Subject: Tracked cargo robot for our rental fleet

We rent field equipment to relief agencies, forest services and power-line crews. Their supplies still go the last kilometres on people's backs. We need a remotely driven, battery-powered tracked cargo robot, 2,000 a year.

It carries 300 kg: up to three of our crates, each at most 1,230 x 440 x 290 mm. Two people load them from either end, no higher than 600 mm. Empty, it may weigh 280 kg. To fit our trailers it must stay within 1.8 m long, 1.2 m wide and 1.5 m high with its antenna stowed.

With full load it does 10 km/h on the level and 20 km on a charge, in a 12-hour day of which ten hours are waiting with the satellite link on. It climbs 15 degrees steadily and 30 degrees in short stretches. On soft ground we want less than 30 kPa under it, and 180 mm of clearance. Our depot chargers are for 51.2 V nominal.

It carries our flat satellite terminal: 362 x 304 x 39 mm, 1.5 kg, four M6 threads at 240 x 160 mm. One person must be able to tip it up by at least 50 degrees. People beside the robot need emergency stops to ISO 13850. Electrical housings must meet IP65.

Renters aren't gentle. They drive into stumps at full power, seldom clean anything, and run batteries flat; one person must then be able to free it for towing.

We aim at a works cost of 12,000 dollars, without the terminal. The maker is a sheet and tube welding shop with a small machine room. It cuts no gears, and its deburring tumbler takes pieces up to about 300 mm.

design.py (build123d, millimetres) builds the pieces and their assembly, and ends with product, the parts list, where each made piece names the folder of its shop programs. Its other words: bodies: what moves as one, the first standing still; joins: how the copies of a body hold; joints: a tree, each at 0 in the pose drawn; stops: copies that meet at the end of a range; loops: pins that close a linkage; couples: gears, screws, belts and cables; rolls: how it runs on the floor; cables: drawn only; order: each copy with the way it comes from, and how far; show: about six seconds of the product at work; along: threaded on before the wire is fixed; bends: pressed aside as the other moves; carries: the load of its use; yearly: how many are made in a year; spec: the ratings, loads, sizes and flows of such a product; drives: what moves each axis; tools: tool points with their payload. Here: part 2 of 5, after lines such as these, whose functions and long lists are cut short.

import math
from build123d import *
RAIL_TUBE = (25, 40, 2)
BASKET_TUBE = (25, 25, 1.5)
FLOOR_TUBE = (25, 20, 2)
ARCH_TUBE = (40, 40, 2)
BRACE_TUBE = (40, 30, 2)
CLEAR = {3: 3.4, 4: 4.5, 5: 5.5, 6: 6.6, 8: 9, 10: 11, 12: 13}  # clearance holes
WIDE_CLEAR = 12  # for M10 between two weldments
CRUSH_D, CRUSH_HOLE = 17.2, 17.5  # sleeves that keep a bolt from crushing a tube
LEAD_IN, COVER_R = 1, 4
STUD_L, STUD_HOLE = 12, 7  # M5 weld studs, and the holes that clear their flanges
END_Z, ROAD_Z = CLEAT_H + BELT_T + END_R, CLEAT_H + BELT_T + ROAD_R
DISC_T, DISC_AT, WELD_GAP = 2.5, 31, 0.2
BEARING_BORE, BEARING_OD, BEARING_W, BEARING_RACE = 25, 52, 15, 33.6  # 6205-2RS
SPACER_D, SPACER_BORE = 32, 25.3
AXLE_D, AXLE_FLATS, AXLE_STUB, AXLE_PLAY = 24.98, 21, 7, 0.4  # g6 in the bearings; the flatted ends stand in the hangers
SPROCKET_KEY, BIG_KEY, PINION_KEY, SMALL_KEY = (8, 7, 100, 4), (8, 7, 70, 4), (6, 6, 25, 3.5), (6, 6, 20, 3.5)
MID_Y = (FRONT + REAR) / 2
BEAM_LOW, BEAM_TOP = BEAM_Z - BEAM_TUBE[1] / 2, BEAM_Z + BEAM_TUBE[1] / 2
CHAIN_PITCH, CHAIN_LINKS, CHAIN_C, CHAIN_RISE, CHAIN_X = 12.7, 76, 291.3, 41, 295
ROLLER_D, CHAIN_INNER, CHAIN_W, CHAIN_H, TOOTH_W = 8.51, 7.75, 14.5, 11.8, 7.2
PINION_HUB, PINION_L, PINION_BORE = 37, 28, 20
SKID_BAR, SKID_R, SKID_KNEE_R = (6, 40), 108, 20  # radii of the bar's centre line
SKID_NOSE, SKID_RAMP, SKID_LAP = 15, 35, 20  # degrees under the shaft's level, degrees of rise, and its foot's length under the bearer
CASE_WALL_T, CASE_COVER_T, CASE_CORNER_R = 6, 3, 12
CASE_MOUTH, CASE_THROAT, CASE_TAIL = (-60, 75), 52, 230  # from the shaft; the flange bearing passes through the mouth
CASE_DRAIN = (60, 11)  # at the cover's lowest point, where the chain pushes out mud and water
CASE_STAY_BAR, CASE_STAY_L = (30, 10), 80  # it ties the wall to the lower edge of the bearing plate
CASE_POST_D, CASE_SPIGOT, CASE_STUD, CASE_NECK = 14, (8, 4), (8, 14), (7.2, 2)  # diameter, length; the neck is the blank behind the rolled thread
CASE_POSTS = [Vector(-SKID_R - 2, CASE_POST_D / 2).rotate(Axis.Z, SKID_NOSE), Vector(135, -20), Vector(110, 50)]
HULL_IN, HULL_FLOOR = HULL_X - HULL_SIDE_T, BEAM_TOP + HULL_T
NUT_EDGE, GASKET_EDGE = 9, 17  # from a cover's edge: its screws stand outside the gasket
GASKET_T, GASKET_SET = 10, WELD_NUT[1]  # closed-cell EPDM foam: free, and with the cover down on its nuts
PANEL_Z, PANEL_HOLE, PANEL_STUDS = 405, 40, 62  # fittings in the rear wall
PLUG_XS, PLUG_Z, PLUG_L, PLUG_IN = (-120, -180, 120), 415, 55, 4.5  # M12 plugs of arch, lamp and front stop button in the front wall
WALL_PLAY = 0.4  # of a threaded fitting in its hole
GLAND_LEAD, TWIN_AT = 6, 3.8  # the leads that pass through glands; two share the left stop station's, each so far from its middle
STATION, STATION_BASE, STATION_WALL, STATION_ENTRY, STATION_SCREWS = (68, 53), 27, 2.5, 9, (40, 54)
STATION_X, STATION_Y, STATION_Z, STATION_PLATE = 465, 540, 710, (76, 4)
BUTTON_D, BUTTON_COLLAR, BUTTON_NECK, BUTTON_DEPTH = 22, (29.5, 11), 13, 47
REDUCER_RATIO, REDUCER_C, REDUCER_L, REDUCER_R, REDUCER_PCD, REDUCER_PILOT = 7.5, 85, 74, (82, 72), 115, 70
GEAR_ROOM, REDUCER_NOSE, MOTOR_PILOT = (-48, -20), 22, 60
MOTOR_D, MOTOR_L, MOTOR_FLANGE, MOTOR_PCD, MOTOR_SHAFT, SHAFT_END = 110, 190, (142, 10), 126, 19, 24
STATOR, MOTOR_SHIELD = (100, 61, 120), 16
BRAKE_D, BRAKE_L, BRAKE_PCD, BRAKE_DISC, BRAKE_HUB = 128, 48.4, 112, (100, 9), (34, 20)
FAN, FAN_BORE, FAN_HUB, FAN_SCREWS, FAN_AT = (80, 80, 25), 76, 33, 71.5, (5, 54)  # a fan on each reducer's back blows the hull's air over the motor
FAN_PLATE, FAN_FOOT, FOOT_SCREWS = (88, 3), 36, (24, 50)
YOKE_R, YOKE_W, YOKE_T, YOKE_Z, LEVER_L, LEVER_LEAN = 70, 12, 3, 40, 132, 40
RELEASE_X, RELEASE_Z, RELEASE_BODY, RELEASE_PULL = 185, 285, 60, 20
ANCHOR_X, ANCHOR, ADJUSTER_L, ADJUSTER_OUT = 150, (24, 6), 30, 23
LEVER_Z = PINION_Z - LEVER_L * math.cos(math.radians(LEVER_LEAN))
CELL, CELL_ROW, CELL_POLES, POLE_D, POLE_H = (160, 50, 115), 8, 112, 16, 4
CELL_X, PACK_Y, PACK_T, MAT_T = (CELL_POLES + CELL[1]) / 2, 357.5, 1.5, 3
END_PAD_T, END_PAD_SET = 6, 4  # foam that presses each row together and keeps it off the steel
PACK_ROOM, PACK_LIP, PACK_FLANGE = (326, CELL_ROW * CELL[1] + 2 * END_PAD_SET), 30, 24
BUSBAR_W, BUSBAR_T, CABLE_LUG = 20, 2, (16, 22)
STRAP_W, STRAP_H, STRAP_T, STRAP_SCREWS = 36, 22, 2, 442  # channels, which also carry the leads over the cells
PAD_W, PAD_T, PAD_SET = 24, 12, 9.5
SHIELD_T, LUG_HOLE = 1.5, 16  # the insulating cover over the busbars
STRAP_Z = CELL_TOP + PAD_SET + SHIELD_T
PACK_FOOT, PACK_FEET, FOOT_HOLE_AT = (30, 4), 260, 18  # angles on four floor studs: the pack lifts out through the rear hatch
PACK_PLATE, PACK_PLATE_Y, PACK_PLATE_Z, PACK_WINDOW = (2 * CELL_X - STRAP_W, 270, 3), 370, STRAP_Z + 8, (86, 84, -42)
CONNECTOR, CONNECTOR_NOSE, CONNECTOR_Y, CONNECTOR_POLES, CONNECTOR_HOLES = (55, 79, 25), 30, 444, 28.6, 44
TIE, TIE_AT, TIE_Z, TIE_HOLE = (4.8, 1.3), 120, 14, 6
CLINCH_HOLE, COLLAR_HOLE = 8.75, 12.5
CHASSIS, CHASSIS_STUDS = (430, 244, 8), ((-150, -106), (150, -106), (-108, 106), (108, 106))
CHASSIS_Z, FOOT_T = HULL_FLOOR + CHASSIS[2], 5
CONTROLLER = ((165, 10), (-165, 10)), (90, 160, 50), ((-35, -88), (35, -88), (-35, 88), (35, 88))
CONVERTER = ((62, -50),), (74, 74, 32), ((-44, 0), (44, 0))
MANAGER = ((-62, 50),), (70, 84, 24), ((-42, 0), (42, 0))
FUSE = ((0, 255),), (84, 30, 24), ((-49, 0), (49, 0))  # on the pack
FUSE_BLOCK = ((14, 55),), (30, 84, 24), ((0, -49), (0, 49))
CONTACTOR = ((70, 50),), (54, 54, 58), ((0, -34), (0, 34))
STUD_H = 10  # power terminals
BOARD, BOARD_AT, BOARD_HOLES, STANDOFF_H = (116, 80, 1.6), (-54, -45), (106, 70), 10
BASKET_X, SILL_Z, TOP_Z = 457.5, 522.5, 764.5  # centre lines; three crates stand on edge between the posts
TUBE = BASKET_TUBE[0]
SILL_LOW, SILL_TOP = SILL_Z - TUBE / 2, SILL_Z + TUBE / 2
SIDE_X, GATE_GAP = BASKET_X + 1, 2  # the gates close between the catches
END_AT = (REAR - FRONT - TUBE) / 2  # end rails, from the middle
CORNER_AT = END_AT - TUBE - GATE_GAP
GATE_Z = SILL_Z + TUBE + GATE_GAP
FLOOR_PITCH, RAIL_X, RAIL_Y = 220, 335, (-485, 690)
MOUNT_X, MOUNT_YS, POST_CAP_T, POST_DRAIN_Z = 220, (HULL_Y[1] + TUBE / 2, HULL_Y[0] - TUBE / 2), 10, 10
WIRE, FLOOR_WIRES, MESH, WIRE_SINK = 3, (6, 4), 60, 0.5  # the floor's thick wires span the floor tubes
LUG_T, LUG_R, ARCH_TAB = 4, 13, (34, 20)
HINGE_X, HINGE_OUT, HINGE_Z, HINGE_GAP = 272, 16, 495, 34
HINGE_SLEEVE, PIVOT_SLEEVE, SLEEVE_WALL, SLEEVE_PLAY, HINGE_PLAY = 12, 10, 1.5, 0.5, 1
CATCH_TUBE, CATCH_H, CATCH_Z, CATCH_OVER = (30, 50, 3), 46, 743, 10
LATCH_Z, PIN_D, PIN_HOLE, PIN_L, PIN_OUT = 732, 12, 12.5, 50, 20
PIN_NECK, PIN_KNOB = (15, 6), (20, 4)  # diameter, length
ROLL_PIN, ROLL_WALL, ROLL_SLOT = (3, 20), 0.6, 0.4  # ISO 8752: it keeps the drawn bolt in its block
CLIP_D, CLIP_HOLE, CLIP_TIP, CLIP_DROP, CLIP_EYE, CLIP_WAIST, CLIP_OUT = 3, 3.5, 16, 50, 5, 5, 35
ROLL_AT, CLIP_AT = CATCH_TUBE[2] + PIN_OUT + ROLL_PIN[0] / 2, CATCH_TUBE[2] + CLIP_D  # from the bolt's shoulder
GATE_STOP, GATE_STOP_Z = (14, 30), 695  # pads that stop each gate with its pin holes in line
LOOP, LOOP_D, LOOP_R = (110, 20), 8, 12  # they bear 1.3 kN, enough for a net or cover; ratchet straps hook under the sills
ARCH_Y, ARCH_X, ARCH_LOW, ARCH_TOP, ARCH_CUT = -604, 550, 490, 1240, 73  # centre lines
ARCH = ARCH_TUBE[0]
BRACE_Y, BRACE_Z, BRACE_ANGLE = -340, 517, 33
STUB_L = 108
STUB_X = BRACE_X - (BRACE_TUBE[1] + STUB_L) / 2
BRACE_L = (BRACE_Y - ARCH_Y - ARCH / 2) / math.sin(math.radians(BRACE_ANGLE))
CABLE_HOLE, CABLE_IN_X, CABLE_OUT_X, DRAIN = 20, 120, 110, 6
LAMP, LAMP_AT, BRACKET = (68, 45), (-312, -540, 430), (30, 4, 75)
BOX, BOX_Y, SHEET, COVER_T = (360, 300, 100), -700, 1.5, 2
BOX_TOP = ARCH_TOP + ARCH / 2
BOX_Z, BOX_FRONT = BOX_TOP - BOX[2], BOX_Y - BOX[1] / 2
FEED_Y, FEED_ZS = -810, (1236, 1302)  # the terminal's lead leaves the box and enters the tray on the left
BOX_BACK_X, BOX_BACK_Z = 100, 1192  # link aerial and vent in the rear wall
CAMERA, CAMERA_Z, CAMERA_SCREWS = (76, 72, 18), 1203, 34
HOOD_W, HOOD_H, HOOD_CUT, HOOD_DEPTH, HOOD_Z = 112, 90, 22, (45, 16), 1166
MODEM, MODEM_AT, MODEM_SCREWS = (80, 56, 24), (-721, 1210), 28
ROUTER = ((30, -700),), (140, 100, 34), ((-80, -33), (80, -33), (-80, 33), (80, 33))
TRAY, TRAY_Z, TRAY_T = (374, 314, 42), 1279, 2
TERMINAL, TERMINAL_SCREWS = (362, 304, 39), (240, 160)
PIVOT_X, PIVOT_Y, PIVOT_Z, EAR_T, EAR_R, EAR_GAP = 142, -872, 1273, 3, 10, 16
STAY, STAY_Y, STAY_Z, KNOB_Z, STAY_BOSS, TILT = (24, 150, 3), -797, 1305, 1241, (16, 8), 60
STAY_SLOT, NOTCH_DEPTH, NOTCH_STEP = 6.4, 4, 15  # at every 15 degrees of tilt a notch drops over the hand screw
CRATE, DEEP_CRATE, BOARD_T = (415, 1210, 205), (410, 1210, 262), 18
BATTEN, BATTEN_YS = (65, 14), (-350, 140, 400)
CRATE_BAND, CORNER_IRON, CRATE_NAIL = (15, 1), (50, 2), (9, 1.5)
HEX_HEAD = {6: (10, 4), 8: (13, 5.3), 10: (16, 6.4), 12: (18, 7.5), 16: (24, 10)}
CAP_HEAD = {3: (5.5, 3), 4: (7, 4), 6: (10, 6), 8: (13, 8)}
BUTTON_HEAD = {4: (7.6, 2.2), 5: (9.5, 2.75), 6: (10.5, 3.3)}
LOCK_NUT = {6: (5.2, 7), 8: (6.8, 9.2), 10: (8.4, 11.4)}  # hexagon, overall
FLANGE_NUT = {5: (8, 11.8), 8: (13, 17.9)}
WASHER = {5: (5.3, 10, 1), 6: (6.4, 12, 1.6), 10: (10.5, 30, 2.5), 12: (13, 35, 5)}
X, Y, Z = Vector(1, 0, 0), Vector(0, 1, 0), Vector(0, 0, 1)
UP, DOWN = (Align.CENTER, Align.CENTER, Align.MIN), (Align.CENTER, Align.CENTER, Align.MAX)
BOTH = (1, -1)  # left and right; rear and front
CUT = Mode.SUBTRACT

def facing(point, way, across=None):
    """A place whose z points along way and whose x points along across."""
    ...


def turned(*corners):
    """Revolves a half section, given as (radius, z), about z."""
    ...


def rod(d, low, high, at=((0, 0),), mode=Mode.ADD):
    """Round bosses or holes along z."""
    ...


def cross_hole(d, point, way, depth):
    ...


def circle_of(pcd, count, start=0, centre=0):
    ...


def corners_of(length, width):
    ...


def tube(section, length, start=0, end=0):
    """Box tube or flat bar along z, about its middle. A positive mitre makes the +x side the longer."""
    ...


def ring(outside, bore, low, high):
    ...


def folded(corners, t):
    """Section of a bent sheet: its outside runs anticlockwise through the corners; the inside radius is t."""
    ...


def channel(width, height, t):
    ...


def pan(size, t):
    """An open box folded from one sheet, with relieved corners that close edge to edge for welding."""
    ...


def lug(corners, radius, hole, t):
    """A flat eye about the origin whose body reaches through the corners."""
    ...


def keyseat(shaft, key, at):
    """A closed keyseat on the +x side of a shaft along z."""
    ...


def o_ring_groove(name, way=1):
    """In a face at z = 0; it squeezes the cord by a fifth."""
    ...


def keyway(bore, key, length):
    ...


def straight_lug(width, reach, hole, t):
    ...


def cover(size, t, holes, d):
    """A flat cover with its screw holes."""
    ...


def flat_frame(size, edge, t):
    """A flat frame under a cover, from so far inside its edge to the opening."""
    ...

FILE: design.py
def case_side(hole):
    """The outline of wall and cover: it ends on the middle of the skid's edge, with an ear round the nose."""
    nose, top, far = CASE_POSTS[0], BEAM_TOP - END_Z, 2 * SKID_R
    with BuildSketch() as side:
        SlotCenterPoint(X.rotate(Axis.Z, SKID_RAMP) * CASE_TAIL, (0, 0), 2 * SKID_R)
        Polygon((-far, nose.Y), (-far, -far), (CASE_TAIL, -far), (CASE_TAIL, top), (CASE_MOUTH[1], top),
                (CASE_THROAT, -CASE_THROAT), (-CASE_THROAT, -CASE_THROAT), (CASE_MOUTH[0], nose.Y), align=None, mode=Mode.INTERSECT)
        fillet([v for v in side.vertices() if v.X > CASE_MOUTH[0] - 1 and v.Y > -CASE_THROAT - 1], CASE_CORNER_R)
        with Locations(nose):
            Circle(CASE_CORNER_R)
        fillet(side.vertices().sort_by(Axis.X).filter_by(lambda v: v.X > -SKID_R)[:2], COVER_R)
        with Locations(*CASE_POSTS):
            Circle(hole / 2, mode=CUT)
    return side.sketch


def make_chain_case_wall():
    with BuildPart() as wall:
        extrude(case_side(CASE_SPIGOT[0] + WALL_PLAY), CASE_WALL_T / 2, both=True)
    return wall.part


def make_chain_case_cover():
    with BuildPart() as side:
        with BuildSketch():
            add(case_side(CLEAR[CASE_STUD[0]]))
            with Locations((0, -SKID_R)):
                RectangleRounded(CASE_DRAIN[0], 2 * CASE_DRAIN[1], COVER_R, mode=CUT)
        extrude(amount=CASE_COVER_T / 2, both=True)
    return side.part


def make_chain_case_stay():
    return tube(CASE_STAY_BAR, CASE_STAY_L)


def make_chain_case_post():  # its spigot is plug welded in the wall; its M8 stud locates the cover
    with BuildPart() as post:
        rod(CASE_SPIGOT[0], -CASE_SPIGOT[1], 0)
        rod(CASE_POST_D, 0, SKID_BAR[1])
        rod(CASE_NECK[0], SKID_BAR[1], SKID_BAR[1] + CASE_NECK[1])
        rod(CASE_STUD[0], SKID_BAR[1] + CASE_NECK[1], SKID_BAR[1] + CASE_STUD[1])
        ends = post.edges().filter_by(GeomType.CIRCLE).sort_by(Axis.Z)
        chamfer([ends[0], ends[-1]], LEAD_IN)
    return post.part


def make_key(key):
    with BuildPart() as part:
        with BuildSketch(Plane((0, 0, 0), Z, X)):
            SlotOverall(key[2], key[0])
        extrude(amount=key[1])
    return part.part


# ================================================================ Drive unit: the reducer's output is along +z, its mounting face at z = 0
INPUT = [(-REDUCER_C, 0)]
INPUT_R = REDUCER_C / (1 + REDUCER_RATIO)
OUTPUT_SHOULDER = CHAIN_X + TOOTH_W / 2 - PINION_L - HULL_IN
INPUT_BEARING, MOTOR_BEARING, SEAL = (42, 30, 7), (42, 20, 12), (40, 25, 7)  # 6806, 6004, DIN 3760
OUTPUT_BEARINGS = (GEAR_ROOM[0] - BEARING_W, REDUCER_NOSE - SEAL[2] - BEARING_W)
FAN_FIXINGS = [(FAN_AT[0] + FOOT_SCREWS[0], s * FOOT_SCREWS[1] / 2) for s in BOTH]


def make_reducer_case():
    low, high = GEAR_ROOM
    with BuildPart() as case:
        with BuildSketch():
            Circle(REDUCER_R[0])
            with Locations((-REDUCER_C / 2, 0)):
                SlotCenterToCenter(REDUCER_C, 2 * REDUCER_R[1])
        extrude(amount=-REDUCER_L)
        rod(REDUCER_PILOT, 0, REDUCER_NOSE)
        chamfer(case.edges().group_by(Axis.Z)[-1], LEAD_IN)
        rod(2 * (REDUCER_C - INPUT_R) + 8, low, high, mode=CUT)
        rod(BEARING_OD, OUTPUT_BEARINGS[0], OUTPUT_BEARINGS[1] + BEARING_W, mode=CUT)
        rod(SEAL[0], high, REDUCER_NOSE, mode=CUT)
        rod(INPUT_BEARING[0], low - INPUT_BEARING[2], high + INPUT_BEARING[2], INPUT, CUT)
        rod(INPUT_BEARING[1] + 2, -REDUCER_L, low, INPUT, CUT)
        rod(MOTOR_PILOT + 0.1, -REDUCER_L, 3 - REDUCER_L, INPUT, CUT)
        o_ring_groove("Reducer", -1)
        rod(10, -19, 0, circle_of(REDUCER_PCD, 4, 45), CUT)
        rod(8, -REDUCER_L, 20 - REDUCER_L, circle_of(MOTOR_PCD, 4, 45, -REDUCER_C), CUT)
        rod(6, -REDUCER_L, 16 - REDUCER_L, FAN_FIXINGS, CUT)
    return case.part


def make_reducer_output():  # 120 teeth of module 1.25, drawn at the pitch circle
    low, high = GEAR_ROOM
    with BuildPart() as shaft:
        rod(2 * (REDUCER_C - INPUT_R) - 0.2, low + 3, high - 3)
        for z in (low + 3, high - 10):
            rod(2 * (REDUCER_C - INPUT_R) - 24, z, z + 7, mode=CUT)
        rod(SPACER_D, low, OUTPUT_BEARINGS[1])
        rod(AXLE_D, OUTPUT_BEARINGS[0] + 1, OUTPUT_SHOULDER)
        rod(PINION_BORE - 0.02, 0, OUTPUT_SHOULDER + PINION_L)
        chamfer(shaft.edges().group_by(Axis.Z)[-1], LEAD_IN)
        keyseat(PINION_BORE, PINION_KEY, OUTPUT_SHOULDER + PINION_L / 2)
    return shaft.part


def make_reducer_input():  # with a keyed bore for the motor; 16 teeth, drawn at the pitch circle
    low, high = GEAR_ROOM
    with BuildPart() as pinion:
        rod(2 * INPUT_R - 0.2, low, high)
        for z in (low, high - 2.5):
            rod(INPUT_BEARING[1] + 4, z, z + 2.5)
        rod(INPUT_BEARING[1] - 0.04, 4 - REDUCER_L, low)
        rod(INPUT_BEARING[1] - 0.04, high, high + INPUT_BEARING[2] - 1)
        rod(MOTOR_SHAFT, -REDUCER_L, SHAFT_END + 1 - REDUCER_L, mode=CUT)
        with Locations((0, 0, -REDUCER_L)):
            keyway(MOTOR_SHAFT, SMALL_KEY, SHAFT_END + 1)
    return pinion.part


def make_motor_housing():  # the flange's face at z = 0, the brake's steel face at the far end
    with BuildPart() as housing:
        rod(MOTOR_D, -MOTOR_L, 0)
        with Locations((0, 0, -MOTOR_L / 2)):
            with PolarLocations(MOTOR_D / 2, 24, 7.5):
                Box(4, 6, MOTOR_L - 3 * MOTOR_SHIELD, mode=CUT)  # cooling ribs
        rod(MOTOR_FLANGE[0], -MOTOR_FLANGE[1], 0)
        rod(MOTOR_PILOT, 0, 2.5)
        rod(16, -MOTOR_L, MOTOR_SHIELD - MOTOR_L, circle_of(BRAKE_PCD, 3, 90))
        rod(STATOR[0], MOTOR_SHIELD - MOTOR_L, -MOTOR_SHIELD, mode=CUT)
        rod(MOTOR_BEARING[0], MOTOR_SHIELD - MOTOR_BEARING[2] - MOTOR_L, MOTOR_BEARING[2] - MOTOR_SHIELD, mode=CUT)
        rod(MOTOR_BEARING[1] + 2, -MOTOR_L, 3, mode=CUT)
        rod(CLEAR[8], -MOTOR_FLANGE[1], 0, circle_of(MOTOR_PCD, 4, 45), CUT)
        rod(6, -MOTOR_L, 14 - MOTOR_L, circle_of(BRAKE_PCD, 3, 90), CUT)
        with Locations(*[facing((0, MOTOR_D / 2 - 4, z), Y) for z in MOTOR_SOCKETS.values()]):
            Cylinder(6, 10, align=UP)  # outlets for the phases and the Hall sensors
    return housing.part


MOTOR_SOCKETS = {"u": -34, "v": -50, "w": -66, "hall": -120}


def make_motor_stator():
    outside, bore, length = STATOR
    with BuildPart() as stator:
        with BuildSketch():
            Circle(outside / 2)
            Circle(bore / 2, mode=CUT)
            with PolarLocations((outside + bore) / 4 - 2, 12):
                Rectangle(12, 8, mode=CUT)
        extrude(amount=length / 2, both=True)
        for z in (length / 2, -length / 2 - 10):
            add(ring(outside - 8, bore + 2, z, z + 10))  # end windings
    return stator.part


ROTOR_KEYS = (SHAFT_END / 2 + 1, -MOTOR_L - SHAFT_END / 2)


def make_motor_rotor():
    with BuildPart() as rotor:
        rod(STATOR[1] - 1.2, -(MOTOR_L + STATOR[2]) / 2, -(MOTOR_L - STATOR[2]) / 2)  # magnets
        rod(25, MOTOR_SHIELD - MOTOR_L, -MOTOR_SHIELD)
        rod(MOTOR_BEARING[1] - 0.04, 2 - MOTOR_L, -2)
        rod(MOTOR_SHAFT - 0.02, -MOTOR_L - SHAFT_END, SHAFT_END)
        for z in ROTOR_KEYS:
            keyseat(MOTOR_SHAFT, SMALL_KEY, z)
    return rotor.part


def make_hall_encoder():
    with BuildPart() as board:
        add(ring(STATOR[0] - 20, MOTOR_BEARING[0] + 4, 0, 1.6))
        with Locations((0, 0, 1.6)):
            with PolarLocations(STATOR[1] / 2 - 3, 3, 60, 90):
                Box(3, 4, 6, align=UP)
    return board.part


YOKE = Pos(0, 0, YOKE_Z) * Rot(0, 0, -90 - LEVER_LEAN)


def make_brake_body():  # coil body and armature plate
    screws = circle_of(BRAKE_PCD, 3, 90)
    with BuildPart() as body:
        rod(BRAKE_D, BRAKE_DISC[1] + 7.2, BRAKE_L)
        chamfer(body.edges().group_by(Axis.Z)[-1], 1.3)
        rod(BRAKE_D - 1, BRAKE_DISC[1], BRAKE_DISC[1] + 7)
        rod(10, 0, BRAKE_L / 2, screws)
        rod(BRAKE_HUB[0] + 1, 0, BRAKE_L, mode=CUT)
        rod(6.4, 0, BRAKE_L, screws, CUT)
        with Locations(*[YOKE * facing((0, s * BRAKE_D / 2, 0), Y) for s in BOTH]):
            Cylinder(3, 2 * YOKE_R - BRAKE_D)  # the release lever turns on these
    return body.part


def make_brake_disc():
    with BuildPart() as disc:
        rod(BRAKE_DISC[0], 0, BRAKE_DISC[1])
        rod(BRAKE_HUB[0], 0, BRAKE_HUB[1])
        rod(MOTOR_SHAFT, 0, BRAKE_HUB[1], mode=CUT)
        keyway(MOTOR_SHAFT, SMALL_KEY, BRAKE_HUB[1])
    return disc.part


def make_brake_release_lever():  # the two tie bolts by which it lifts the armature are left out
    with BuildPart() as lever:
        add(ring(2 * YOKE_R, 2 * (YOKE_R - YOKE_T), -YOKE_W / 2, YOKE_W / 2))
        split(bisect_by=Plane.YZ.offset(-YOKE_W / 2))
        with BuildSketch():
            with Locations(((YOKE_R + LEVER_L + YOKE_W / 2 - 2) / 2, 0)):
                Rectangle(LEVER_L - YOKE_R + YOKE_W / 2 + 2, YOKE_W)
            with Locations((LEVER_L, 0)):
                Circle(1.3, mode=CUT)
        extrude(amount=YOKE_T, both=True)
        cross_hole(6.1, (0, -YOKE_R, 0), Y, 2 * YOKE_R)
    return lever.part


def make_release_housing():
    with BuildPart() as housing:
        hexagon(22, 0, 8)
        rod(16, -15, 0)
        rod(12, -RELEASE_BODY, 20)
        rod(8.1, 10 - RELEASE_BODY, 20, mode=CUT)
        rod(2.6, -RELEASE_BODY, 0, mode=CUT)
        o_ring_groove("Socket")
    return housing.part


def make_release_handle():
    with BuildPart() as handle:
        rod(8, 12 - RELEASE_BODY, 20)
        rod(12, 20, 40)
        with Locations((0, 0, 40)):
            Cylinder(7.5, 56, rotation=(90, 0, 0))
    return handle.part


def make_cable_anchor():
    return straight_lug(ANCHOR[0], LEVER_Z - HULL_FLOOR, 6, ANCHOR[1])


def make_cable_adjuster():
    with BuildPart() as adjuster:
        rod(6, ADJUSTER_OUT - ADJUSTER_L, ADJUSTER_OUT)
        hexagon(10, 0, 3.2)
        hexagon(8, ADJUSTER_OUT - 8, ADJUSTER_OUT)
        rod(2.6, -ADJUSTER_L, ADJUSTER_L, mode=CUT)
    return adjuster.part


def make_fan_bracket():  # about the fan's axis, which stands under z = 0
    side, t = FAN_PLATE
    with BuildPart() as bracket:
        extrude(Plane.XZ * folded([(-side / 2, 0), (FAN_AT[1], 0), (FAN_AT[1], FAN_FOOT)], t), side / 2, both=True)
        rod(FAN_BORE, 0, t, mode=CUT)
        rod(4, 0, t, corners_of(FAN_SCREWS, FAN_SCREWS), CUT)
        for s in BOTH:
            cross_hole(CLEAR[6], (FAN_AT[1], s * FOOT_SCREWS[1] / 2, FOOT_SCREWS[0]), -X, t)
    return bracket.part


def make_fan_frame():
    with BuildPart() as frame:
        add(cover(FAN[:2], FAN[2], corners_of(FAN_SCREWS, FAN_SCREWS), CLEAR[4]))
        rod(FAN_BORE, 0, FAN[2], mode=CUT)
        with Locations((0, 0, FAN[2])):
            Cylinder(FAN_HUB / 2, 3, align=DOWN)
            Cylinder(4, FAN[2] - 6, align=DOWN)
            with PolarLocations(0, 2, 45, 180):
                Box(FAN[0], 3, 3, align=DOWN)
    return frame.part


def make_fan_rotor():
    with BuildPart() as rotor:
        rod(FAN_HUB, 2, FAN[2] - 4)
        with Locations((0, 0, FAN[2] / 2 - 1)):
            with PolarLocations(FAN_BORE / 3, 7):
                Box(22, 14, 1.2, rotation=(45, 0, 0))
        rod(8.1, 6, FAN[2], mode=CUT)
    return rotor.part


# ================================================================ Battery and electronics
PACK_H = STRAP_Z - HULL_FLOOR
STRAP_HOLES = corners_of(2 * CELL_X, STRAP_SCREWS)
PACK_LEADS = [(s * (CELL[1] / 2 + CABLE_LUG[0]), (1 - CELL_ROW) * CELL[1] / 2) for s in BOTH]
TAP_LEAD = (-CELL_X - CELL_POLES / 2, (2 - CELL_ROW) * CELL[1] / 2)


def make_battery_tray():
    t, half = PACK_T, PACK_ROOM[1] / 2 + PACK_T
    wall = [(half, 0), (half, PACK_H - t), (half + PACK_FLANGE, PACK_H - t)]
    with BuildPart() as tray:
        extrude(Plane.YZ * folded([(-y, z) for y, z in wall[::-1]] + wall, t), PACK_ROOM[0] / 2 - 2 * t, both=True)
        extrude(Plane.XZ * channel(PACK_ROOM[0] + 2 * t, PACK_LIP, t), PACK_ROOM[1] / 2 - 2 * t, both=True)
        rod(CLINCH_HOLE, PACK_H - t, PACK_H, STRAP_HOLES, CUT)
    return tray.part


def pad(length, width, t):
    with BuildPart() as part:
        with BuildSketch():
            RectangleRounded(length, width, 3)
        extrude(amount=t)
    return part.part


def make_battery_mat():
    return pad(PACK_ROOM[0] - 3 * PACK_T, PACK_ROOM[1] - 3 * PACK_T, MAT_T)


def make_strap_pad():
    return pad(PAD_W, CELL_ROW * CELL[1] - 4, PAD_T)


def make_end_pad():
    return pad(PACK_ROOM[0] - 4 * PACK_T, CELL[2], END_PAD_T)


def make_battery_strap():
    with BuildPart() as strap:
        extrude(Plane.XZ * channel(STRAP_W, STRAP_H, STRAP_T), STRAP_SCREWS / 2 + NUT_EDGE, both=True)
        for s in BOTH:
            rod(CLEAR[6] + 1, 0, STRAP_T, [(0, s * STRAP_SCREWS / 2)], CUT)
            cross_hole(TIE_HOLE, (-STRAP_W, s * TIE_AT, TIE_Z), X, 2 * STRAP_W)
    return strap.part


def make_pack_foot():
    side, t = PACK_FOOT
    with BuildPart() as foot:
        with BuildSketch():
            Polygon((0, 0), (side, 0), (side, t), (t, t), (t, side), (0, side), align=None)
        extrude(amount=side / 2, both=True)
        cross_hole(COLLAR_HOLE, (FOOT_HOLE_AT, 0, 0), Y, t)
    return foot.part


def make_terminal_cover():
    with BuildPart() as shield:
        add(cover((PACK_ROOM[0], CELL_ROW * CELL[1]), SHIELD_T, PACK_LEADS, LUG_HOLE))
        rod(LUG_HOLE / 2, 0, SHIELD_T, [TAP_LEAD], CUT)
    return shield.part


def make_pack_plate():  # it joins the straps, and carries the main fuse and the connector
    with BuildPart() as plate:
        with BuildSketch():
            RectangleRounded(*PACK_PLATE[:2], COVER_R)
            with Locations((0, PACK_WINDOW[2])):
                RectangleRounded(*PACK_WINDOW[:2], 2 * COVER_R, mode=CUT)
        extrude(amount=-PACK_PLATE[2])
        rod(4, -PACK_PLATE[2], 0, [(x, y - PACK_PLATE_Y) for x, y in screws_of(FUSE)], CUT)
        rod(5, -PACK_PLATE[2], 0, [(x, y + CONNECTOR_Y - PACK_PLATE_Y) for x, y in corners_of(CONNECTOR_POLES, 2 * CONNECTOR_HOLES)], CUT)
    return plate.part


def make_pack_connector():  # about the middle of the mated pair; the two halves are alike
    width, length, height = CONNECTOR
    with BuildPart() as half:
        with Locations((0, (CONNECTOR_NOSE - length) / 2)):
            Box(*CONNECTOR)
        fillet(half.edges().filter_by(Axis.Y), 3)
        Box(width, CONNECTOR_NOSE, height, align=UP, mode=CUT)
        rod(CLEAR[6], -height, height, [(s * CONNECTOR_POLES / 2, -CONNECTOR_HOLES) for s in BOTH], CUT)
    return half.part


def make_cable_tie():  # through both legs of a strap, and closed over their edges
    width, t = TIE
    rise = STRAP_H - TIE_Z - t / 2
    with BuildPart() as tie:
        with Locations((0, 0, STRAP_H - rise / 2)):
            Box(STRAP_W + 2 * t, width, rise + 2 * t)
            fillet(tie.edges().filter_by(Axis.Y), t)
            Box(STRAP_W, width, rise, mode=CUT)
        with Locations((0, 0, STRAP_H)):
            Box(8, 7.9, 5.6, align=UP)
    return tie.part


def make_cell():
    poles = [(s * CELL_POLES / 2, 0) for s in BOTH]
    with BuildPart() as cell:
        add(pad(*CELL))
        rod(POLE_D, CELL[2], CELL[2] + POLE_H, poles)
        rod(6, CELL[2] + POLE_H - 10, CELL[2] + POLE_H, poles, CUT)
    return cell.part


def make_busbar():
    return cover((CELL[1] + BUSBAR_W, BUSBAR_W), BUSBAR_T, [(s * CELL[1] / 2, 0) for s in BOTH], CLEAR[6] + 0.4)


def make_cable_lug():
    with BuildPart() as part:
        add(ring(14, 6.4, 0, BUSBAR_T))
        with Locations((9, 0, 0)):
            Box(8, 10, BUSBAR_T, align=UP)
        rod(11, 0, CABLE_LUG[1], [(CABLE_LUG[0], 0)])  # the barrel stands up, clear of the tray
    return part.part


PLATE_UNITS = (CONTROLLER, CONVERTER, MANAGER, FUSE_BLOCK, CONTACTOR)
UNIT_NAMES = ("Motor controller", "DC converter", "Battery management unit", "Fuse block", "Contactor")


def screws_of(*units):
    return [(x + u, y + v) for middles, _, holes in units for x, y in middles for u, v in holes]


BOARD_SCREWS = [(BOARD_AT[0] + u, BOARD_AT[1] + v) for u, v in corners_of(*BOARD_HOLES)]


def make_electronics_plate():  # it spreads the controllers' heat into the hull's floor
    with BuildPart() as plate:
        add(cover(CHASSIS[:2], CHASSIS[2], CHASSIS_STUDS, COLLAR_HOLE))
        rod(4, 0, CHASSIS[2], screws_of(*PLATE_UNITS), CUT)
        rod(3, 0, CHASSIS[2], BOARD_SCREWS, CUT)
    return plate.part

def footed_case(unit, corner=3):
    """The case of a bought unit, on its mounting foot."""
    _, (length, width, height), holes = unit
    with BuildPart() as case:
        with BuildSketch():
            RectangleRounded(length, width, corner)
        extrude(amount=height)
        with BuildSketch():
            RectangleRounded(*[2 * max(h[k] for h in holes) + 12 for k in (0, 1)], 3)
        extrude(amount=FOOT_T)
        rod(CLEAR[4], 0, FOOT_T, holes, CUT)
    return case.part


# terminals on top of each unit
TERMINALS = {CONTROLLER: {"plus": (-20, 65), "minus": (20, 65), "u": (16, -42), "v": (0, -42), "w": (-16, -42), "hall": (-28, -65), "bus": (28, -65)},
             CONVERTER: {"plus": (22, 22), "minus": (0, 22), "out": (-22, 22)},
             MANAGER: {"cells": (18, 28), "load": (18, -26), "sense": (-22, 28), "bus": (-22, -26), "charge": (-22, 0)},
             FUSE: {"in": (25, 0), "out": (-25, 0)},
             FUSE_BLOCK: {"in": (0, 30), "charge": (0, -12), "converter": (0, -30)},
             CONTACTOR: {"in": (0, 15), "out": (0, -15), "coil": (-17, 0)}}


def terminals(unit):
    rod(12, unit[1][2] - 1, unit[1][2] + STUD_H, TERMINALS[unit].values())


def fins(unit, length, count, at=0):
    with Locations((0, at, unit[1][2])):
        with GridLocations(8, 0, count, 1):
            Box(5, length, 16, mode=CUT)


def make_motor_controller():
    with BuildPart() as controller:
        add(footed_case(CONTROLLER))
        fins(CONTROLLER, 80, 10, 12)
        terminals(CONTROLLER)
    return controller.part


def make_converter():
    with BuildPart() as converter:
        add(footed_case(CONVERTER))
        fins(CONVERTER, 44, 8, -11)
        terminals(CONVERTER)
    return converter.part


def make_battery_manager():
    with BuildPart() as manager:
        add(footed_case(MANAGER))
        terminals(MANAGER)
    return manager.part


def make_main_fuse():
    with BuildPart() as fuse:
        add(footed_case(FUSE))
        terminals(FUSE)
        with Locations((0, 0, FUSE[1][2])):
            Box(29, 19, 9, align=UP)  # the link
    return fuse.part


def make_fuse_block():
    with BuildPart() as block:
        add(footed_case(FUSE_BLOCK))
        terminals(FUSE_BLOCK)
        with Locations(*[(s * 7, 9, FUSE_BLOCK[1][2]) for s in BOTH]):
            Box(5, 19, 9, align=UP)  # blade fuses
    return block.part


def make_contactor():
    with BuildPart() as contactor:
        add(footed_case(CONTACTOR, 26))
        terminals(CONTACTOR)
    return contactor.part


def make_vehicle_board():
    return cover(BOARD[:2], BOARD[2], corners_of(*BOARD_HOLES), 3.2)


def make_board_standoff():
    with BuildPart() as standoff:
        hexagon(5.5, 0, STANDOFF_H)
        rod(3, -6, 0)
        rod(3, STANDOFF_H - 6, STANDOFF_H, mode=CUT)
    return standoff.part


PANEL_DEPTH, PANEL_FIXINGS = 30, [(s * PANEL_STUDS / 2, 0) for s in BOTH]


def panel_fitting():
    """Flange and body of a sealed fitting for the rear wall."""
    with BuildPart() as fitting:
        add(cover((PANEL_STUDS + 14, PANEL_HOLE + 12), FOOT_T, PANEL_FIXINGS, STUD_HOLE))
        rod(PANEL_HOLE - 1, -PANEL_DEPTH, 0)
        o_ring_groove("Panel")
    return fitting.part


def make_isolator():
    with BuildPart() as isolator:
        add(panel_fitting())
        rod(40, 0, 14)
        with Locations((0, 0, FOOT_T)):
            Box(10, 44, 25, align=UP)  # handle
    return isolator.part


def make_charge_socket():
    with BuildPart() as socket:
        add(panel_fitting())
        rod(36, 0, 12)
        rod(42, 12, 22)  # screw cap
    return socket.part


def make_rear_camera():
    with BuildPart() as camera:
        add(panel_fitting())
        rod(34, 0, 20)
        rod(24, 17, 20, mode=CUT)
        rod(12, 17, 19)
    return camera.part


def station_shell(low, high, floor, ceiling):
    with BuildSketch(Plane.XY.offset(low)) as outside:
        RectangleRounded(STATION[0], STATION[0], 5)
    extrude(outside.sketch, high - low)
    with BuildSketch(Plane.XY.offset(floor)) as inside:
        RectangleRounded(STATION[0] - 2 * STATION_WALL, STATION[0] - 2 * STATION_WALL, 4)
    extrude(inside.sketch, ceiling - floor, mode=CUT)


def make_stop_station_base():
    with BuildPart() as base:
        station_shell(0, STATION_BASE, STATION_WALL, STATION_BASE)
        rod(CLEAR[4], 0, STATION_WALL, corners_of(*STATION_SCREWS), CUT)
        with Locations(facing((0, STATION[0] / 2, STATION_BASE / 2), -Y)):
            Cylinder(12.5, STATION_ENTRY, align=UP)
        cross_hole(20, (0, 0, STATION_BASE / 2), Y, STATION[0])  # M20 cable entry
    return base.part


def make_stop_station_lid():
    top = STATION[1]
    with BuildPart() as lid:
        station_shell(STATION_BASE, top, STATION_BASE, top - STATION_WALL)
        fillet(lid.edges().group_by(Axis.Z)[-1], 2)
        rod(6, top - 1.5, top, corners_of(STATION[0] - 13, STATION[0] - 13), CUT)  # its own sunk screws
        rod(29.5, top - 9, top + 11)
        rod(18.3, top + 5, top + 11, mode=CUT)
        with Locations((0, 0, top - 9)):
            Box(20, 36, 30, align=DOWN)  # contact blocks
    return lid.part


def mushroom(top):
    with BuildPart() as head:
        rod(40, top + 20, top + 39)
        fillet(head.edges().group_by(Axis.Z)[-1], 9.5)
        rod(18, top + 10.2, top + 20)
    return head.part


def make_stop_station_button():
    return mushroom(STATION[1])


def make_stop_button_head():
    return mushroom(0)


def make_stop_button_body():
    with BuildPart() as body:
        rod(BUTTON_COLLAR[0], 0, BUTTON_COLLAR[1])
        rod(BUTTON_D, -BUTTON_NECK, 0)
        rod(18.3, 5, BUTTON_COLLAR[1], mode=CUT)
        o_ring_groove("Button")
    return body.part


def make_stop_button_contacts():
    with BuildPart() as contacts:
        with Locations((0, 0, -BUTTON_NECK)):
            Box(BUTTON_COLLAR[0], BUTTON_COLLAR[0], 6, align=DOWN)
            Box(20, 38, BUTTON_DEPTH - BUTTON_NECK, align=DOWN)
    return contacts.part


def make_cable_gland(d, flats, height, at=((0, 0),)):  # closed on its cables
    with BuildPart() as gland:
        turned((0, -9), (d / 2, -9), (d / 2, 0.7 * height), (0.48 * flats, 0.7 * height), (0.36 * flats, height), (0, height))
        hexagon(flats, 0, 5)
        hexagon(flats, 7, 0.7 * height)
        rod(GLAND_LEAD + 0.2, -9, height, at, CUT)
        o_ring_groove("Gland" if d == 20 else "Small")
    return gland.part


def make_panel_socket():  # M12, IEC 61076-2-101
    with BuildPart() as shell:
        rod(16, -15, 0)
        rod(20, 0, 4)
        chamfer(shell.edges().sort_by(Axis.Z)[-1], 0.4)
        add(ring(12, 8.4, -5, 4), mode=CUT)
        o_ring_groove("Socket")
    return shell.part


def make_cable_plug():
    with BuildPart() as plug:
        turned((4.4, 0), (6, 0), (6, 8.5), (10, 8.5), (10, 14), (9.5, 14), (9.5, PLUG_L - 10), (8.7, PLUG_L - 10), (8.7, PLUG_L), (0, PLUG_L), (0, 9), (4.4, 9))
    return plug.part


def make_vent_plug():
    with BuildPart() as vent:
        rod(20, -10, 10)
        hexagon(25, 0, 6)
        rod(12, -10, 6, mode=CUT)
        o_ring_groove("Gland")
    return vent.part


# ================================================================ Basket
def make_basket_rail():
    return tube(RAIL_TUBE, RAIL_Y[1] - RAIL_Y[0])


def make_basket_bearer():
    with BuildPart() as bearer:
        add(tube(RAIL_TUBE, 2 * RAIL_X - TUBE))
        for s in BOTH:
            cross_hole(CRUSH_HOLE, (0, -TUBE, s * MOUNT_X), Y, 2 * TUBE)
    return bearer.part


def make_basket_sleeve():
    return ring(CRUSH_D, WIDE_CLEAR, -TUBE / 2, TUBE / 2)


def make_side_sill():
    with BuildPart() as sill:
        add(tube(BASKET_TUBE, 2 * END_AT, 45, 45))
        for s in BOTH:  # the arch's bolt; drilled at both ends, so that the sill fits either way round
            cross_hole(CRUSH_HOLE, (0, -TUBE, s * (BRACE_Y - MID_Y)), Y, 2 * TUBE)
    return sill.part


def make_end_rail():
    return tube(BASKET_TUBE, 2 * BASKET_X, 45, 45)


def make_floor_tube():
    return tube(FLOOR_TUBE, 2 * BASKET_X - TUBE)


def make_floor_spine():
    return tube(FLOOR_TUBE, END_AT - 2 * FLOOR_PITCH - TUBE)


def make_top_rail():
    return tube(BASKET_TUBE, 2 * CORNER_AT, 45, 45)


def make_corner_post():
    return tube(BASKET_TUBE, TOP_Z - SILL_TOP, 0, 45)


def make_side_post():
    return tube(BASKET_TUBE, TOP_Z - SILL_Z - TUBE)


def make_gate_stile():
    with BuildPart() as stile:
        add(tube(BASKET_TUBE, TOP_Z - GATE_Z, 45, 45))
        cross_hole(PIN_HOLE, (-TUBE, 0, LATCH_Z - (TOP_Z + GATE_Z) / 2), X, 2 * TUBE)
    return stile.part


def make_gate_post():
    return tube(BASKET_TUBE, TOP_Z - GATE_Z - TUBE)


def mesh(length, width, along, across, shift=0, wires=(WIRE, WIRE)):
    """Welded wire mesh: wires along x about z = 0, and wires along y on top of them."""
    with BuildPart() as panel:
        with Locations((0, shift, 0)):
            with GridLocations(0, MESH, 1, along):
                Cylinder(wires[0] / 2, length, rotation=(0, 90, 0))
        with Locations((0, 0, sum(wires) / 2 - WIRE_SINK)):
            with GridLocations(MESH, 0, across, 1):
                Cylinder(wires[1] / 2, width, rotation=(90, 0, 90))
    return panel.part


def make_floor_mesh():
    return mesh(2 * END_AT - TUBE, 2 * BASKET_X - TUBE - 2, 15, 22, wires=FLOOR_WIRES)


def make_side_mesh():
    return mesh(CORNER_AT - TUBE, TOP_Z - SILL_Z - TUBE, 3, 10)


def make_gate_mesh():
    return mesh(BASKET_X - TUBE, TOP_Z - GATE_Z - TUBE, 3, 7, -15)


def make_gate_lug():
    low, high = GATE_Z - HINGE_Z - TUBE / 2 + 1, GATE_Z - HINGE_Z + TUBE / 2 - 1
    return lug([(LUG_R, low), (-4, high), (-HINGE_OUT, high), (-HINGE_OUT, low)], LUG_R, HINGE_SLEEVE + SLEEVE_PLAY, LUG_T)


def make_sill_lug():
    low, high = SILL_LOW - HINGE_Z + 1, SILL_TOP - HINGE_Z - 2
    return lug([(LUG_R, LUG_R + 1), (-6, high), (-HINGE_OUT, high), (-HINGE_OUT, low)], LUG_R, CLEAR[8], LUG_T)


HINGE_HALF = HINGE_GAP / 2 + 2 * LUG_T + HINGE_PLAY


def make_hinge_sleeve():
    return ring(HINGE_SLEEVE, HINGE_SLEEVE - 2 * SLEEVE_WALL, LUG_T - HINGE_HALF, HINGE_HALF - LUG_T)


def make_catch_block():
    with BuildPart() as block:
        add(tube(CATCH_TUBE, CATCH_H))
        cross_hole(PIN_HOLE, (-CATCH_TUBE[0], CATCH_OVER, LATCH_Z - CATCH_Z), X, 2 * CATCH_TUBE[0])
    return block.part


def make_gate_stop():
    return pad(*GATE_STOP, GATE_GAP)


def make_station_plate():  # from sill to top rail
    width, t = STATION_PLATE
    return cover((width, TOP_Z - SILL_Z - TUBE), t, [(x, y + STATION_Z - (TOP_Z + SILL_Z) / 2) for x, y in corners_of(*STATION_SCREWS)], 4)


def make_gate_pin():  # its shoulder at z = 0
    with BuildPart() as pin:
        rod(PIN_KNOB[0], PIN_NECK[1], PIN_NECK[1] + PIN_KNOB[1])
        chamfer(pin.edges().filter_by(GeomType.CIRCLE), LEAD_IN / 2)
        rod(PIN_NECK[0], 0, PIN_NECK[1])
        rod(PIN_D, -PIN_L, 0)
        chamfer(pin.edges().sort_by(Axis.Z)[0], LEAD_IN)
        for d, at in ((CLIP_HOLE, CLIP_AT), (ROLL_PIN[0], ROLL_AT)):
            cross_hole(d, (-PIN_D, 0, -at), X, 2 * PIN_D)
    return pin.part


def make_spring_pin():
    d, length = ROLL_PIN
    with BuildPart() as pin:
        Cylinder(d / 2, length)
        chamfer(pin.edges().filter_by(GeomType.CIRCLE), ROLL_WALL / 2)
        Cylinder(d / 2 - ROLL_WALL, length, mode=CUT)
        with Locations((d / 2, 0, 0)):
            Box(d, ROLL_SLOT, length, mode=CUT)
    return pin.part


def make_gate_clip():  # the bolt runs along z; the straight leg lies on x, with the eye toward -x
    grip, bend = (PIN_D + CLIP_D) / 2, 2 * CLIP_D
    y = CLIP_WAIST + bend  # the centres of the bends before and behind the bolt
    x, f = math.sqrt((grip + bend) ** 2 - y ** 2), grip / (grip + bend)
    eye, waist = Vector(-CLIP_DROP, CLIP_EYE), Vector(-x, y)
    across = (waist - eye).normalized().rotate(Axis.Z, math.degrees(math.acos((CLIP_EYE + bend) / (waist - eye).length)))
    with BuildPart() as clip:
        with BuildLine() as wire:
            Line((CLIP_TIP, 0), (-CLIP_DROP, 0))
            loop = TangentArc((-CLIP_DROP, 0), eye + across * CLIP_EYE, tangent=-X)
            run = Line(loop @ 1, waist - across * bend)
            for point in ((-f * x, f * y), (f * x, f * y), Vector(x, y) - (Y * bend).rotate(Axis.Z, 50)):
                run = TangentArc(run @ 1, point, tangent=run % 1)
        with BuildSketch(Plane.YZ.offset(CLIP_TIP)):
            Circle(CLIP_D / 2)
        sweep(path=wire.line)
    return clip.part


def make_lashing_loop():
    with BuildPart() as loop:
        with BuildLine(Plane.XZ):
            FilletPolyline((-LOOP[0] / 2, 0), (-LOOP[0] / 2, LOOP[1]), (LOOP[0] / 2, LOOP[1]), (LOOP[0] / 2, 0), radius=LOOP_R)
        with BuildSketch():
            with Locations((-LOOP[0] / 2, 0)):
                Circle(LOOP_D / 2)
        sweep()
    return loop.part


# ================================================================ Arch
def make_arch_sill():
    with BuildPart() as sill:
        add(tube(ARCH_TUBE, 2 * ARCH_X, 45, 45))
        cross_hole(CRUSH_HOLE, (0, -ARCH, 0), Y, 2 * ARCH)
        for s in BOTH:
            cross_hole(CABLE_HOLE, (0, 0, s * CABLE_IN_X), Y, ARCH)
            cross_hole(DRAIN, (0, 0, s * (ARCH_X - ARCH)), X, ARCH)
    return sill.part


def make_arch_post():
    return tube(ARCH_TUBE, ARCH_TOP - ARCH_CUT - ARCH_LOW, 45, 22.5)


def make_arch_corner():
    return tube(ARCH_TUBE, ARCH_CUT * math.sqrt(2), 22.5, 22.5)


def make_arch_top():
    with BuildPart() as top:
        add(tube(ARCH_TUBE, 2 * (ARCH_X - ARCH_CUT), 22.5, 22.5))
        for s in BOTH:
            cross_hole(CABLE_HOLE, (0, 0, s * CABLE_OUT_X), Y, ARCH)
    return top.part


def make_arch_brace():
    return tube(BRACE_TUBE, BRACE_L, BRACE_ANGLE / 2, 90 - BRACE_ANGLE)


def make_brace_foot():
    return tube(BRACE_TUBE, BRACE_Z - ARCH_LOW + ARCH / 2, 0, BRACE_ANGLE / 2)


def make_brace_stub():
    with BuildPart() as stub:
        add(tube(ARCH_TUBE, STUB_L))
        cross_hole(CRUSH_HOLE, (-ARCH, 0, BASKET_X - STUB_X), X, 2 * ARCH)
    return stub.part


def make_arch_sleeve():
    return ring(CRUSH_D, WIDE_CLEAR, -ARCH / 2, ARCH / 2)


def make_arch_tab():
    return straight_lug(*ARCH_TAB, WIDE_CLEAR, LUG_T)


def make_lamp_bracket():  # about the lamp's stud
    width, t, reach = BRACKET
    top = ARCH_LOW - ARCH / 2 - LAMP_AT[2]
    with BuildPart() as bracket:
        extrude(Plane.YZ * folded([(t, -width / 2), (t, top), (-reach, top)], t), width / 2, both=True)
        cross_hole(CLEAR[8], (0, 0, 0), Y, t)
    return bracket.part


def make_headlamp():
    r, length = LAMP[0] / 2, LAMP[1]
    with BuildPart() as lamp:
        turned((0, -16), (4, -16), (4, 0), (r - 10, 0), (r - 2, 14), (r - 2, length - 10), (r, length - 10), (r, length), (r - 4, length), (r - 4, length - 6), (0, length - 6))
    return lamp.part


def make_headlamp_lens():
    with BuildPart() as lens:
        rod(LAMP[0] - 8, 0, 3)
        rod(14, 3, 5, [(0, 0), *circle_of(38, 6)])
    return lens.part


# ================================================================ Equipment box and antenna tray
COVER_SCREWS = [(i * (BOX[0] / 2 - NUT_EDGE), j * (BOX[1] / 2 - NUT_EDGE)) for i in (-1, 0, 1) for j in (-1, 0, 1) if i or j]


def make_equipment_box():  # the welds that close its corners and their reliefs are left out
    with BuildPart() as box:
        add(pan(BOX, SHEET))
        with Locations((0, ARCH_Y - BOX_Y, BOX[2])):
            Box(BOX[0], ARCH + WELD_GAP, ARCH, align=DOWN, mode=CUT)  # the arch passes through
        cross_hole(CABLE_HOLE, (0, 0, CAMERA_Z - BOX_Z), -Y, BOX[1])
        for x, z in corners_of(CAMERA_SCREWS, CAMERA_SCREWS):
            cross_hole(CLEAR[4], (x, 0, CAMERA_Z - BOX_Z + z), -Y, BOX[1])
        for s in BOTH:
            cross_hole(CLEAR[4], (0, MODEM_AT[0] - BOX_Y + s * MODEM_SCREWS / 2, MODEM_AT[1] - BOX_Z), -X, BOX[0])
        cross_hole(12 + WALL_PLAY, (0, FEED_Y - BOX_Y, FEED_ZS[0] - BOX_Z), X, BOX[0])
        for s, d in ((1, 20), (0, BUTTON_D), (-1, 12)):
            cross_hole(d + WALL_PLAY, (s * BOX_BACK_X, 0, BOX_BACK_Z - BOX_Z), Y, BOX[1])
    return box.part


def make_box_rim():
    return flat_frame(BOX[:2], 0, SHEET)


def make_box_gasket():
    return flat_frame(BOX[:2], GASKET_EDGE, GASKET_T)


def make_box_cover():
    return cover(BOX[:2], COVER_T, COVER_SCREWS, CLEAR[6] + 1)


def make_grommet(hole, bore, flange, wall):
    with BuildPart() as grommet:
        for z in (0, -wall - 2):
            rod(flange, z, z + 2)
        fillet(grommet.edges().filter_by(GeomType.CIRCLE), 0.8)
        rod(hole, -wall, 0)
        rod(bore, -wall - 2, 2, mode=CUT)
        fillet(grommet.edges().filter_by(GeomType.CIRCLE).filter_by(lambda edge: math.isclose(edge.radius, bore / 2)), 0.4)
    return grommet.part


def make_camera_hood():
    half, deep, shallow = HOOD_W / 2, *HOOD_DEPTH
    side = [(half, 0), (half, HOOD_H - HOOD_CUT), (half - HOOD_CUT, HOOD_H)]
    with BuildPart() as hood:
        extrude(folded(side + [(-x, y) for x, y in side[::-1]], SHEET), deep, dir=Z)
        with BuildSketch(Plane.YZ):
            Polygon((0, shallow), (HOOD_H - HOOD_CUT - 8, deep), (0, deep), align=None)
        extrude(amount=HOOD_W, both=True, mode=CUT)  # the cheeks fall back
    return hood.part


CAMERA_WINDOW, CAMERA_LEDS = (56, 40, 8), [((k - 1.5) * 13, -23) for k in range(4)]


def make_front_camera():
    with BuildPart() as camera:
        with BuildSketch():
            RectangleRounded(*CAMERA[:2], 14)
        extrude(amount=CAMERA[2])
        chamfer(camera.edges().group_by(Axis.Z)[-1], 2)
        with BuildSketch(Plane.XY.offset(CAMERA[2])):
            with Locations((0, 8)):
                RectangleRounded(*CAMERA_WINDOW)
            with Locations(*CAMERA_LEDS):
                Circle(4)
        extrude(amount=-3, mode=CUT)
        rod(CABLE_HOLE - 2, -10, 0)  # socket
        o_ring_groove("Camera")
        rod(4, 0, 9, corners_of(CAMERA_SCREWS, CAMERA_SCREWS), CUT)
    return camera.part


def make_camera_window():
    with BuildPart() as window:
        with BuildSketch():
            RectangleRounded(*CAMERA_WINDOW)
        extrude(amount=1.5)
        rod(22, 1.5, 2.5)
    return window.part


def make_camera_emitter():
    with BuildPart() as emitter:
        rod(8, 0, 2.5)
    return emitter.part


def make_video_router():
    _, (length, width, height), holes = ROUTER
    with BuildPart() as router:
        add(pad(length, width, height))
        add(cover((length + 36, width - 18), FOOT_T, holes, STUD_HOLE))
        fins(ROUTER, width - 16, 14)
    return router.part


def make_radio_modem():
    with BuildPart() as modem:
        add(pad(*MODEM))
        rod(4, 0, 9, [(s * MODEM_SCREWS / 2, 0) for s in BOTH], CUT)
        o_ring_groove("Panel")
    return modem.part


def make_link_aerial():
    with BuildPart() as aerial:
        rod(48, 0, 15)
        fillet(aerial.edges().sort_by(Axis.Z)[-1], 6)
        rod(12, -10, 0)
        o_ring_groove("Small")
    return aerial.part


def make_antenna_tray():  # rain runs out at the corners' reliefs
    with BuildPart() as tray:
        add(pan(TRAY, TRAY_T))
        rod(CLEAR[6], 0, TRAY_T, corners_of(*TERMINAL_SCREWS), CUT)
        cross_hole(CABLE_HOLE, (0, FEED_Y - BOX_Y, FEED_ZS[1] - TRAY_Z), X, TRAY[0])
        cross_hole(5.2, (0, STAY_Y - BOX_Y, STAY_Z - TRAY_Z), -X, TRAY[0])
    return tray.part


def make_satellite_terminal():
    with BuildPart() as terminal:
        add(pad(*TERMINAL))
        chamfer(terminal.edges().group_by(Axis.Z)[-1], 1.5)
        rod(6, 0, 12, corners_of(*TERMINAL_SCREWS), CUT)
        cross_hole(14, (TERMINAL[0] / 2, FEED_Y - BOX_Y, FEED_ZS[1] - TRAY_Z - TRAY_T), -X, 24)  # the socket's well
    return terminal.part


def make_tray_ear():
    wall, low = BOX_Y - TRAY[1] / 2 - PIVOT_Y, TRAY_Z - PIVOT_Z
    return lug([(EAR_R, EAR_R + 1), (6 - wall, low + 36), (-wall, low + 36), (-wall, low + 6)], EAR_R, PIVOT_SLEEVE + SLEEVE_PLAY, EAR_T)


def make_box_ear():
    wall, high = BOX_FRONT - PIVOT_Y, BOX_TOP - PIVOT_Z
    return lug([(EAR_R, -EAR_R - 1), (6 - wall, high - 36), (-wall, high - 36), (-wall, high - 3)], EAR_R, CLEAR[6], EAR_T)


PIVOT_HALF = EAR_GAP / 2 + 2 * EAR_T + HINGE_PLAY


def make_pivot_sleeve():
    return ring(PIVOT_SLEEVE, PIVOT_SLEEVE - 2 * SLEEVE_WALL, EAR_T - PIVOT_HALF, PIVOT_HALF - EAR_T)


def make_tray_stay():  # about its rivet; the slot's ends stop the tray
    rivet, knob = Vector(0, STAY_Y - PIVOT_Y, STAY_Z - PIVOT_Z), Vector(0, STAY_Y - PIVOT_Y, KNOB_Z - PIVOT_Z)
    near, *notches = [(rivet.rotate(Axis.X, angle) - knob).length for angle in range(0, TILT + 1, NOTCH_STEP)]
    far = notches[-1]
    with BuildPart() as stay:
        with BuildSketch():
            with Locations(((STAY[1] - STAY[0]) / 2 + 5, -NOTCH_DEPTH / 2)):
                SlotCenterToCenter(STAY[1] - STAY[0] + 10, STAY[0])
            Circle(5.3 / 2, mode=CUT)
            with Locations(((near + far) / 2, 0)):
                SlotOverall(far - near + 6, STAY_SLOT, mode=CUT)
            with Locations(*[(at + 3 - STAY_SLOT / 2, -NOTCH_DEPTH / 2) for at in notches]):
                SlotCenterToCenter(NOTCH_DEPTH, STAY_SLOT, 90, mode=CUT)
        extrude(amount=STAY[2])
    return stay.part


def make_stay_boss():
    return ring(STAY_BOSS[0], 6, 0, STAY_BOSS[1])


def make_wing_screw():  # DIN 316, M6 x 12
    with BuildPart() as screw:
        Cone(6.5, 5.5, 8, align=UP)
        with BuildSketch(Plane.XZ):
            for s in BOTH:
                with Locations((s * 9.5, 9)):
                    SlotOverall(17, 10, rotation=s * 55)
        extrude(amount=1.6, both=True)
        rod(6, -12, 0)
    return screw.part


# ================================================================ Cargo
def wooden_crate(size):
    width, length, height = size
    iron, t = CORNER_IRON
    with BuildPart() as crate:
        Box(*size)
        Box(*[v - 2 * BOARD_T for v in size], mode=CUT)
        with BuildSketch(*[Plane.XY.offset(s * (height / 2 - BOARD_T - 3)) for s in BOTH]):  # seams of lid and bottom
            Rectangle(width, length)
            Rectangle(width - 4, length - 4, mode=CUT)
        extrude(amount=1, both=True, mode=CUT)
        with BuildSketch(*[Plane.XZ.offset(-y) for y in BATTEN_YS]):
            for s in BOTH:
                with Locations((0, s * (height + BATTEN[1]) / 2)):
                    Trapezoid(width, BATTEN[1], 20, rotation=90 - 90 * s)
        extrude(amount=BATTEN[0] / 2, both=True)
        with BuildSketch(*[Plane.XZ.offset(-y) for y in BATTEN_YS]):  # steel bands run up the sides and onto the battens' ends
            Rectangle(width + 2 * CRATE_BAND[1], height + 2 * CRATE_BAND[1])
            for s in BOTH:
                with Locations((0, s * (height + BATTEN[1]) / 2)):
                    Trapezoid(width + 2 * CRATE_BAND[1], BATTEN[1] - 2 * CRATE_BAND[1], 20, rotation=90 - 90 * s)
            Rectangle(width - BOARD_T, height - BOARD_T, mode=CUT)
        extrude(amount=CRATE_BAND[0] / 2, both=True)
        with Locations(*[(x, y, 0) for x, y in corners_of(width - iron, length)]):
            Box(iron, 2 * t, height - 3 * BOARD_T)
        with Locations(*[facing((x, y, s * height / 4), Y) for x, y in corners_of(width - iron, length + 2 * t) for s in BOTH]):
            Cylinder(CRATE_NAIL[0] / 2, 2 * CRATE_NAIL[1])
        with Locations(*[(0, s * (length - BOARD_T) / 2, height / 2) for s in BOTH]):  # the lid's nails are sunk
            with GridLocations(width / 6, 0, 6, 1):
                Cylinder(CRATE_NAIL[0] / 4, 2 * CRATE_NAIL[1], mode=CUT)
    return crate.part


def make_crate():
    with BuildPart() as crate:
        add(wooden_crate(CRATE))
        with Locations(*[(CRATE[0] / 2 + 12, y, -10) for y in (-330, 150)]):
            Box(24, 60, 165)  # grips
        chamfer(crate.edges().filter_by(Axis.Z).group_by(Axis.X)[-1], 5)
        with Locations(*[(CRATE[0] / 2 + 6, y, 35) for y in (-480, 440)]):
            Box(12, 30, 125)  # latches, each with its open lever and its bail
            with Locations((0, 0, -55)):
                Box(8, 26, 16, mode=CUT)
            with Locations((6, 0, 40)):
                Box(10, 22, 36, mode=CUT)
        with Locations(*[facing((CRATE[0] / 2, s * (CRATE[1] - BOARD_T) / 2, 0), X, Z) for s in BOTH]):
            with GridLocations(CRATE[2] / 5, 0, 4, 1):
                Cylinder(CRATE_NAIL[0] / 4, 2 * CRATE_NAIL[1], mode=CUT)
    return crate.part


def make_deep_crate():
    with BuildPart() as crate:
        add(wooden_crate(DEEP_CRATE))
        with BuildSketch(Plane.XZ.offset(DEEP_CRATE[1] / 2)):  # drop handle
            RectangleRounded(130, 66, 20)
            RectangleRounded(116, 52, 13, mode=CUT)
        extrude(amount=7)
        with Locations(*[(s * 32, -DEEP_CRATE[1] / 2, 36) for s in BOTH]):
            Box(22, 18, 30)  # its keepers
    return crate.part


# ================================================================ Fasteners
def hexagon(flats, low, high, mode=Mode.ADD):
    with BuildSketch(Plane.XY.offset(low)) as outline:
        RegularPolygon(flats / 2, 6, major_radius=False)
    extrude(outline.sketch, high - low, mode=mode)


def make_hex_bolt(d, length):
    with BuildPart() as bolt:
        hexagon(HEX_HEAD[d][0], 0, HEX_HEAD[d][1])
        rod(d, -length, 0)
    return bolt.part


def make_cap_screw(d, length):
    head, height = CAP_HEAD[d]
    with BuildPart() as screw:
        rod(head, 0, height)
        rod(d, -length, 0)
        hexagon(0.8 * d, 0.45 * height, height, CUT)
    return screw.part


def make_button_screw(d, length):
    head, height = BUTTON_HEAD[d]
    with BuildPart() as screw:
        turned((0, -length), (d / 2, -length), (d / 2, 0), (head / 2, 0), (0.46 * head, 0.4 * height), (0.21 * head, height), (0, height))
        hexagon(0.6 * d, 0.4 * height, height, CUT)
    return screw.part


def make_set_screw(d, length):
    with BuildPart() as screw:
        rod(d, -length, 0)
        chamfer(screw.edges().sort_by(Axis.Z)[0], 0.6)
        hexagon(d / 2, -3.9, 0, CUT)
    return screw.part


def make_lock_nut(d):
    flats, (steel, height) = HEX_HEAD[d][0], LOCK_NUT[d]
    with BuildPart() as nut:
        hexagon(flats, 0, steel)
        with Locations((0, 0, steel)):
            Cone(0.47 * flats, 0.4 * flats, height - steel, align=UP)
        rod(d, 0, height, mode=CUT)
    return nut.part


def make_flange_nut(d):
    with BuildPart() as nut:
        hexagon(FLANGE_NUT[d][0], 0, d)
        rod(FLANGE_NUT[d][1], 0, 1.2)
        rod(d, 0, d, mode=CUT)
    return nut.part


def make_thin_nut(d, flats, height):
    with BuildPart() as nut:
        hexagon(flats, 0, height)
        rod(d, 0, height, mode=CUT)
    return nut.part


def make_washer(d):
    return ring(WASHER[d][1], WASHER[d][0], 0, WASHER[d][2])
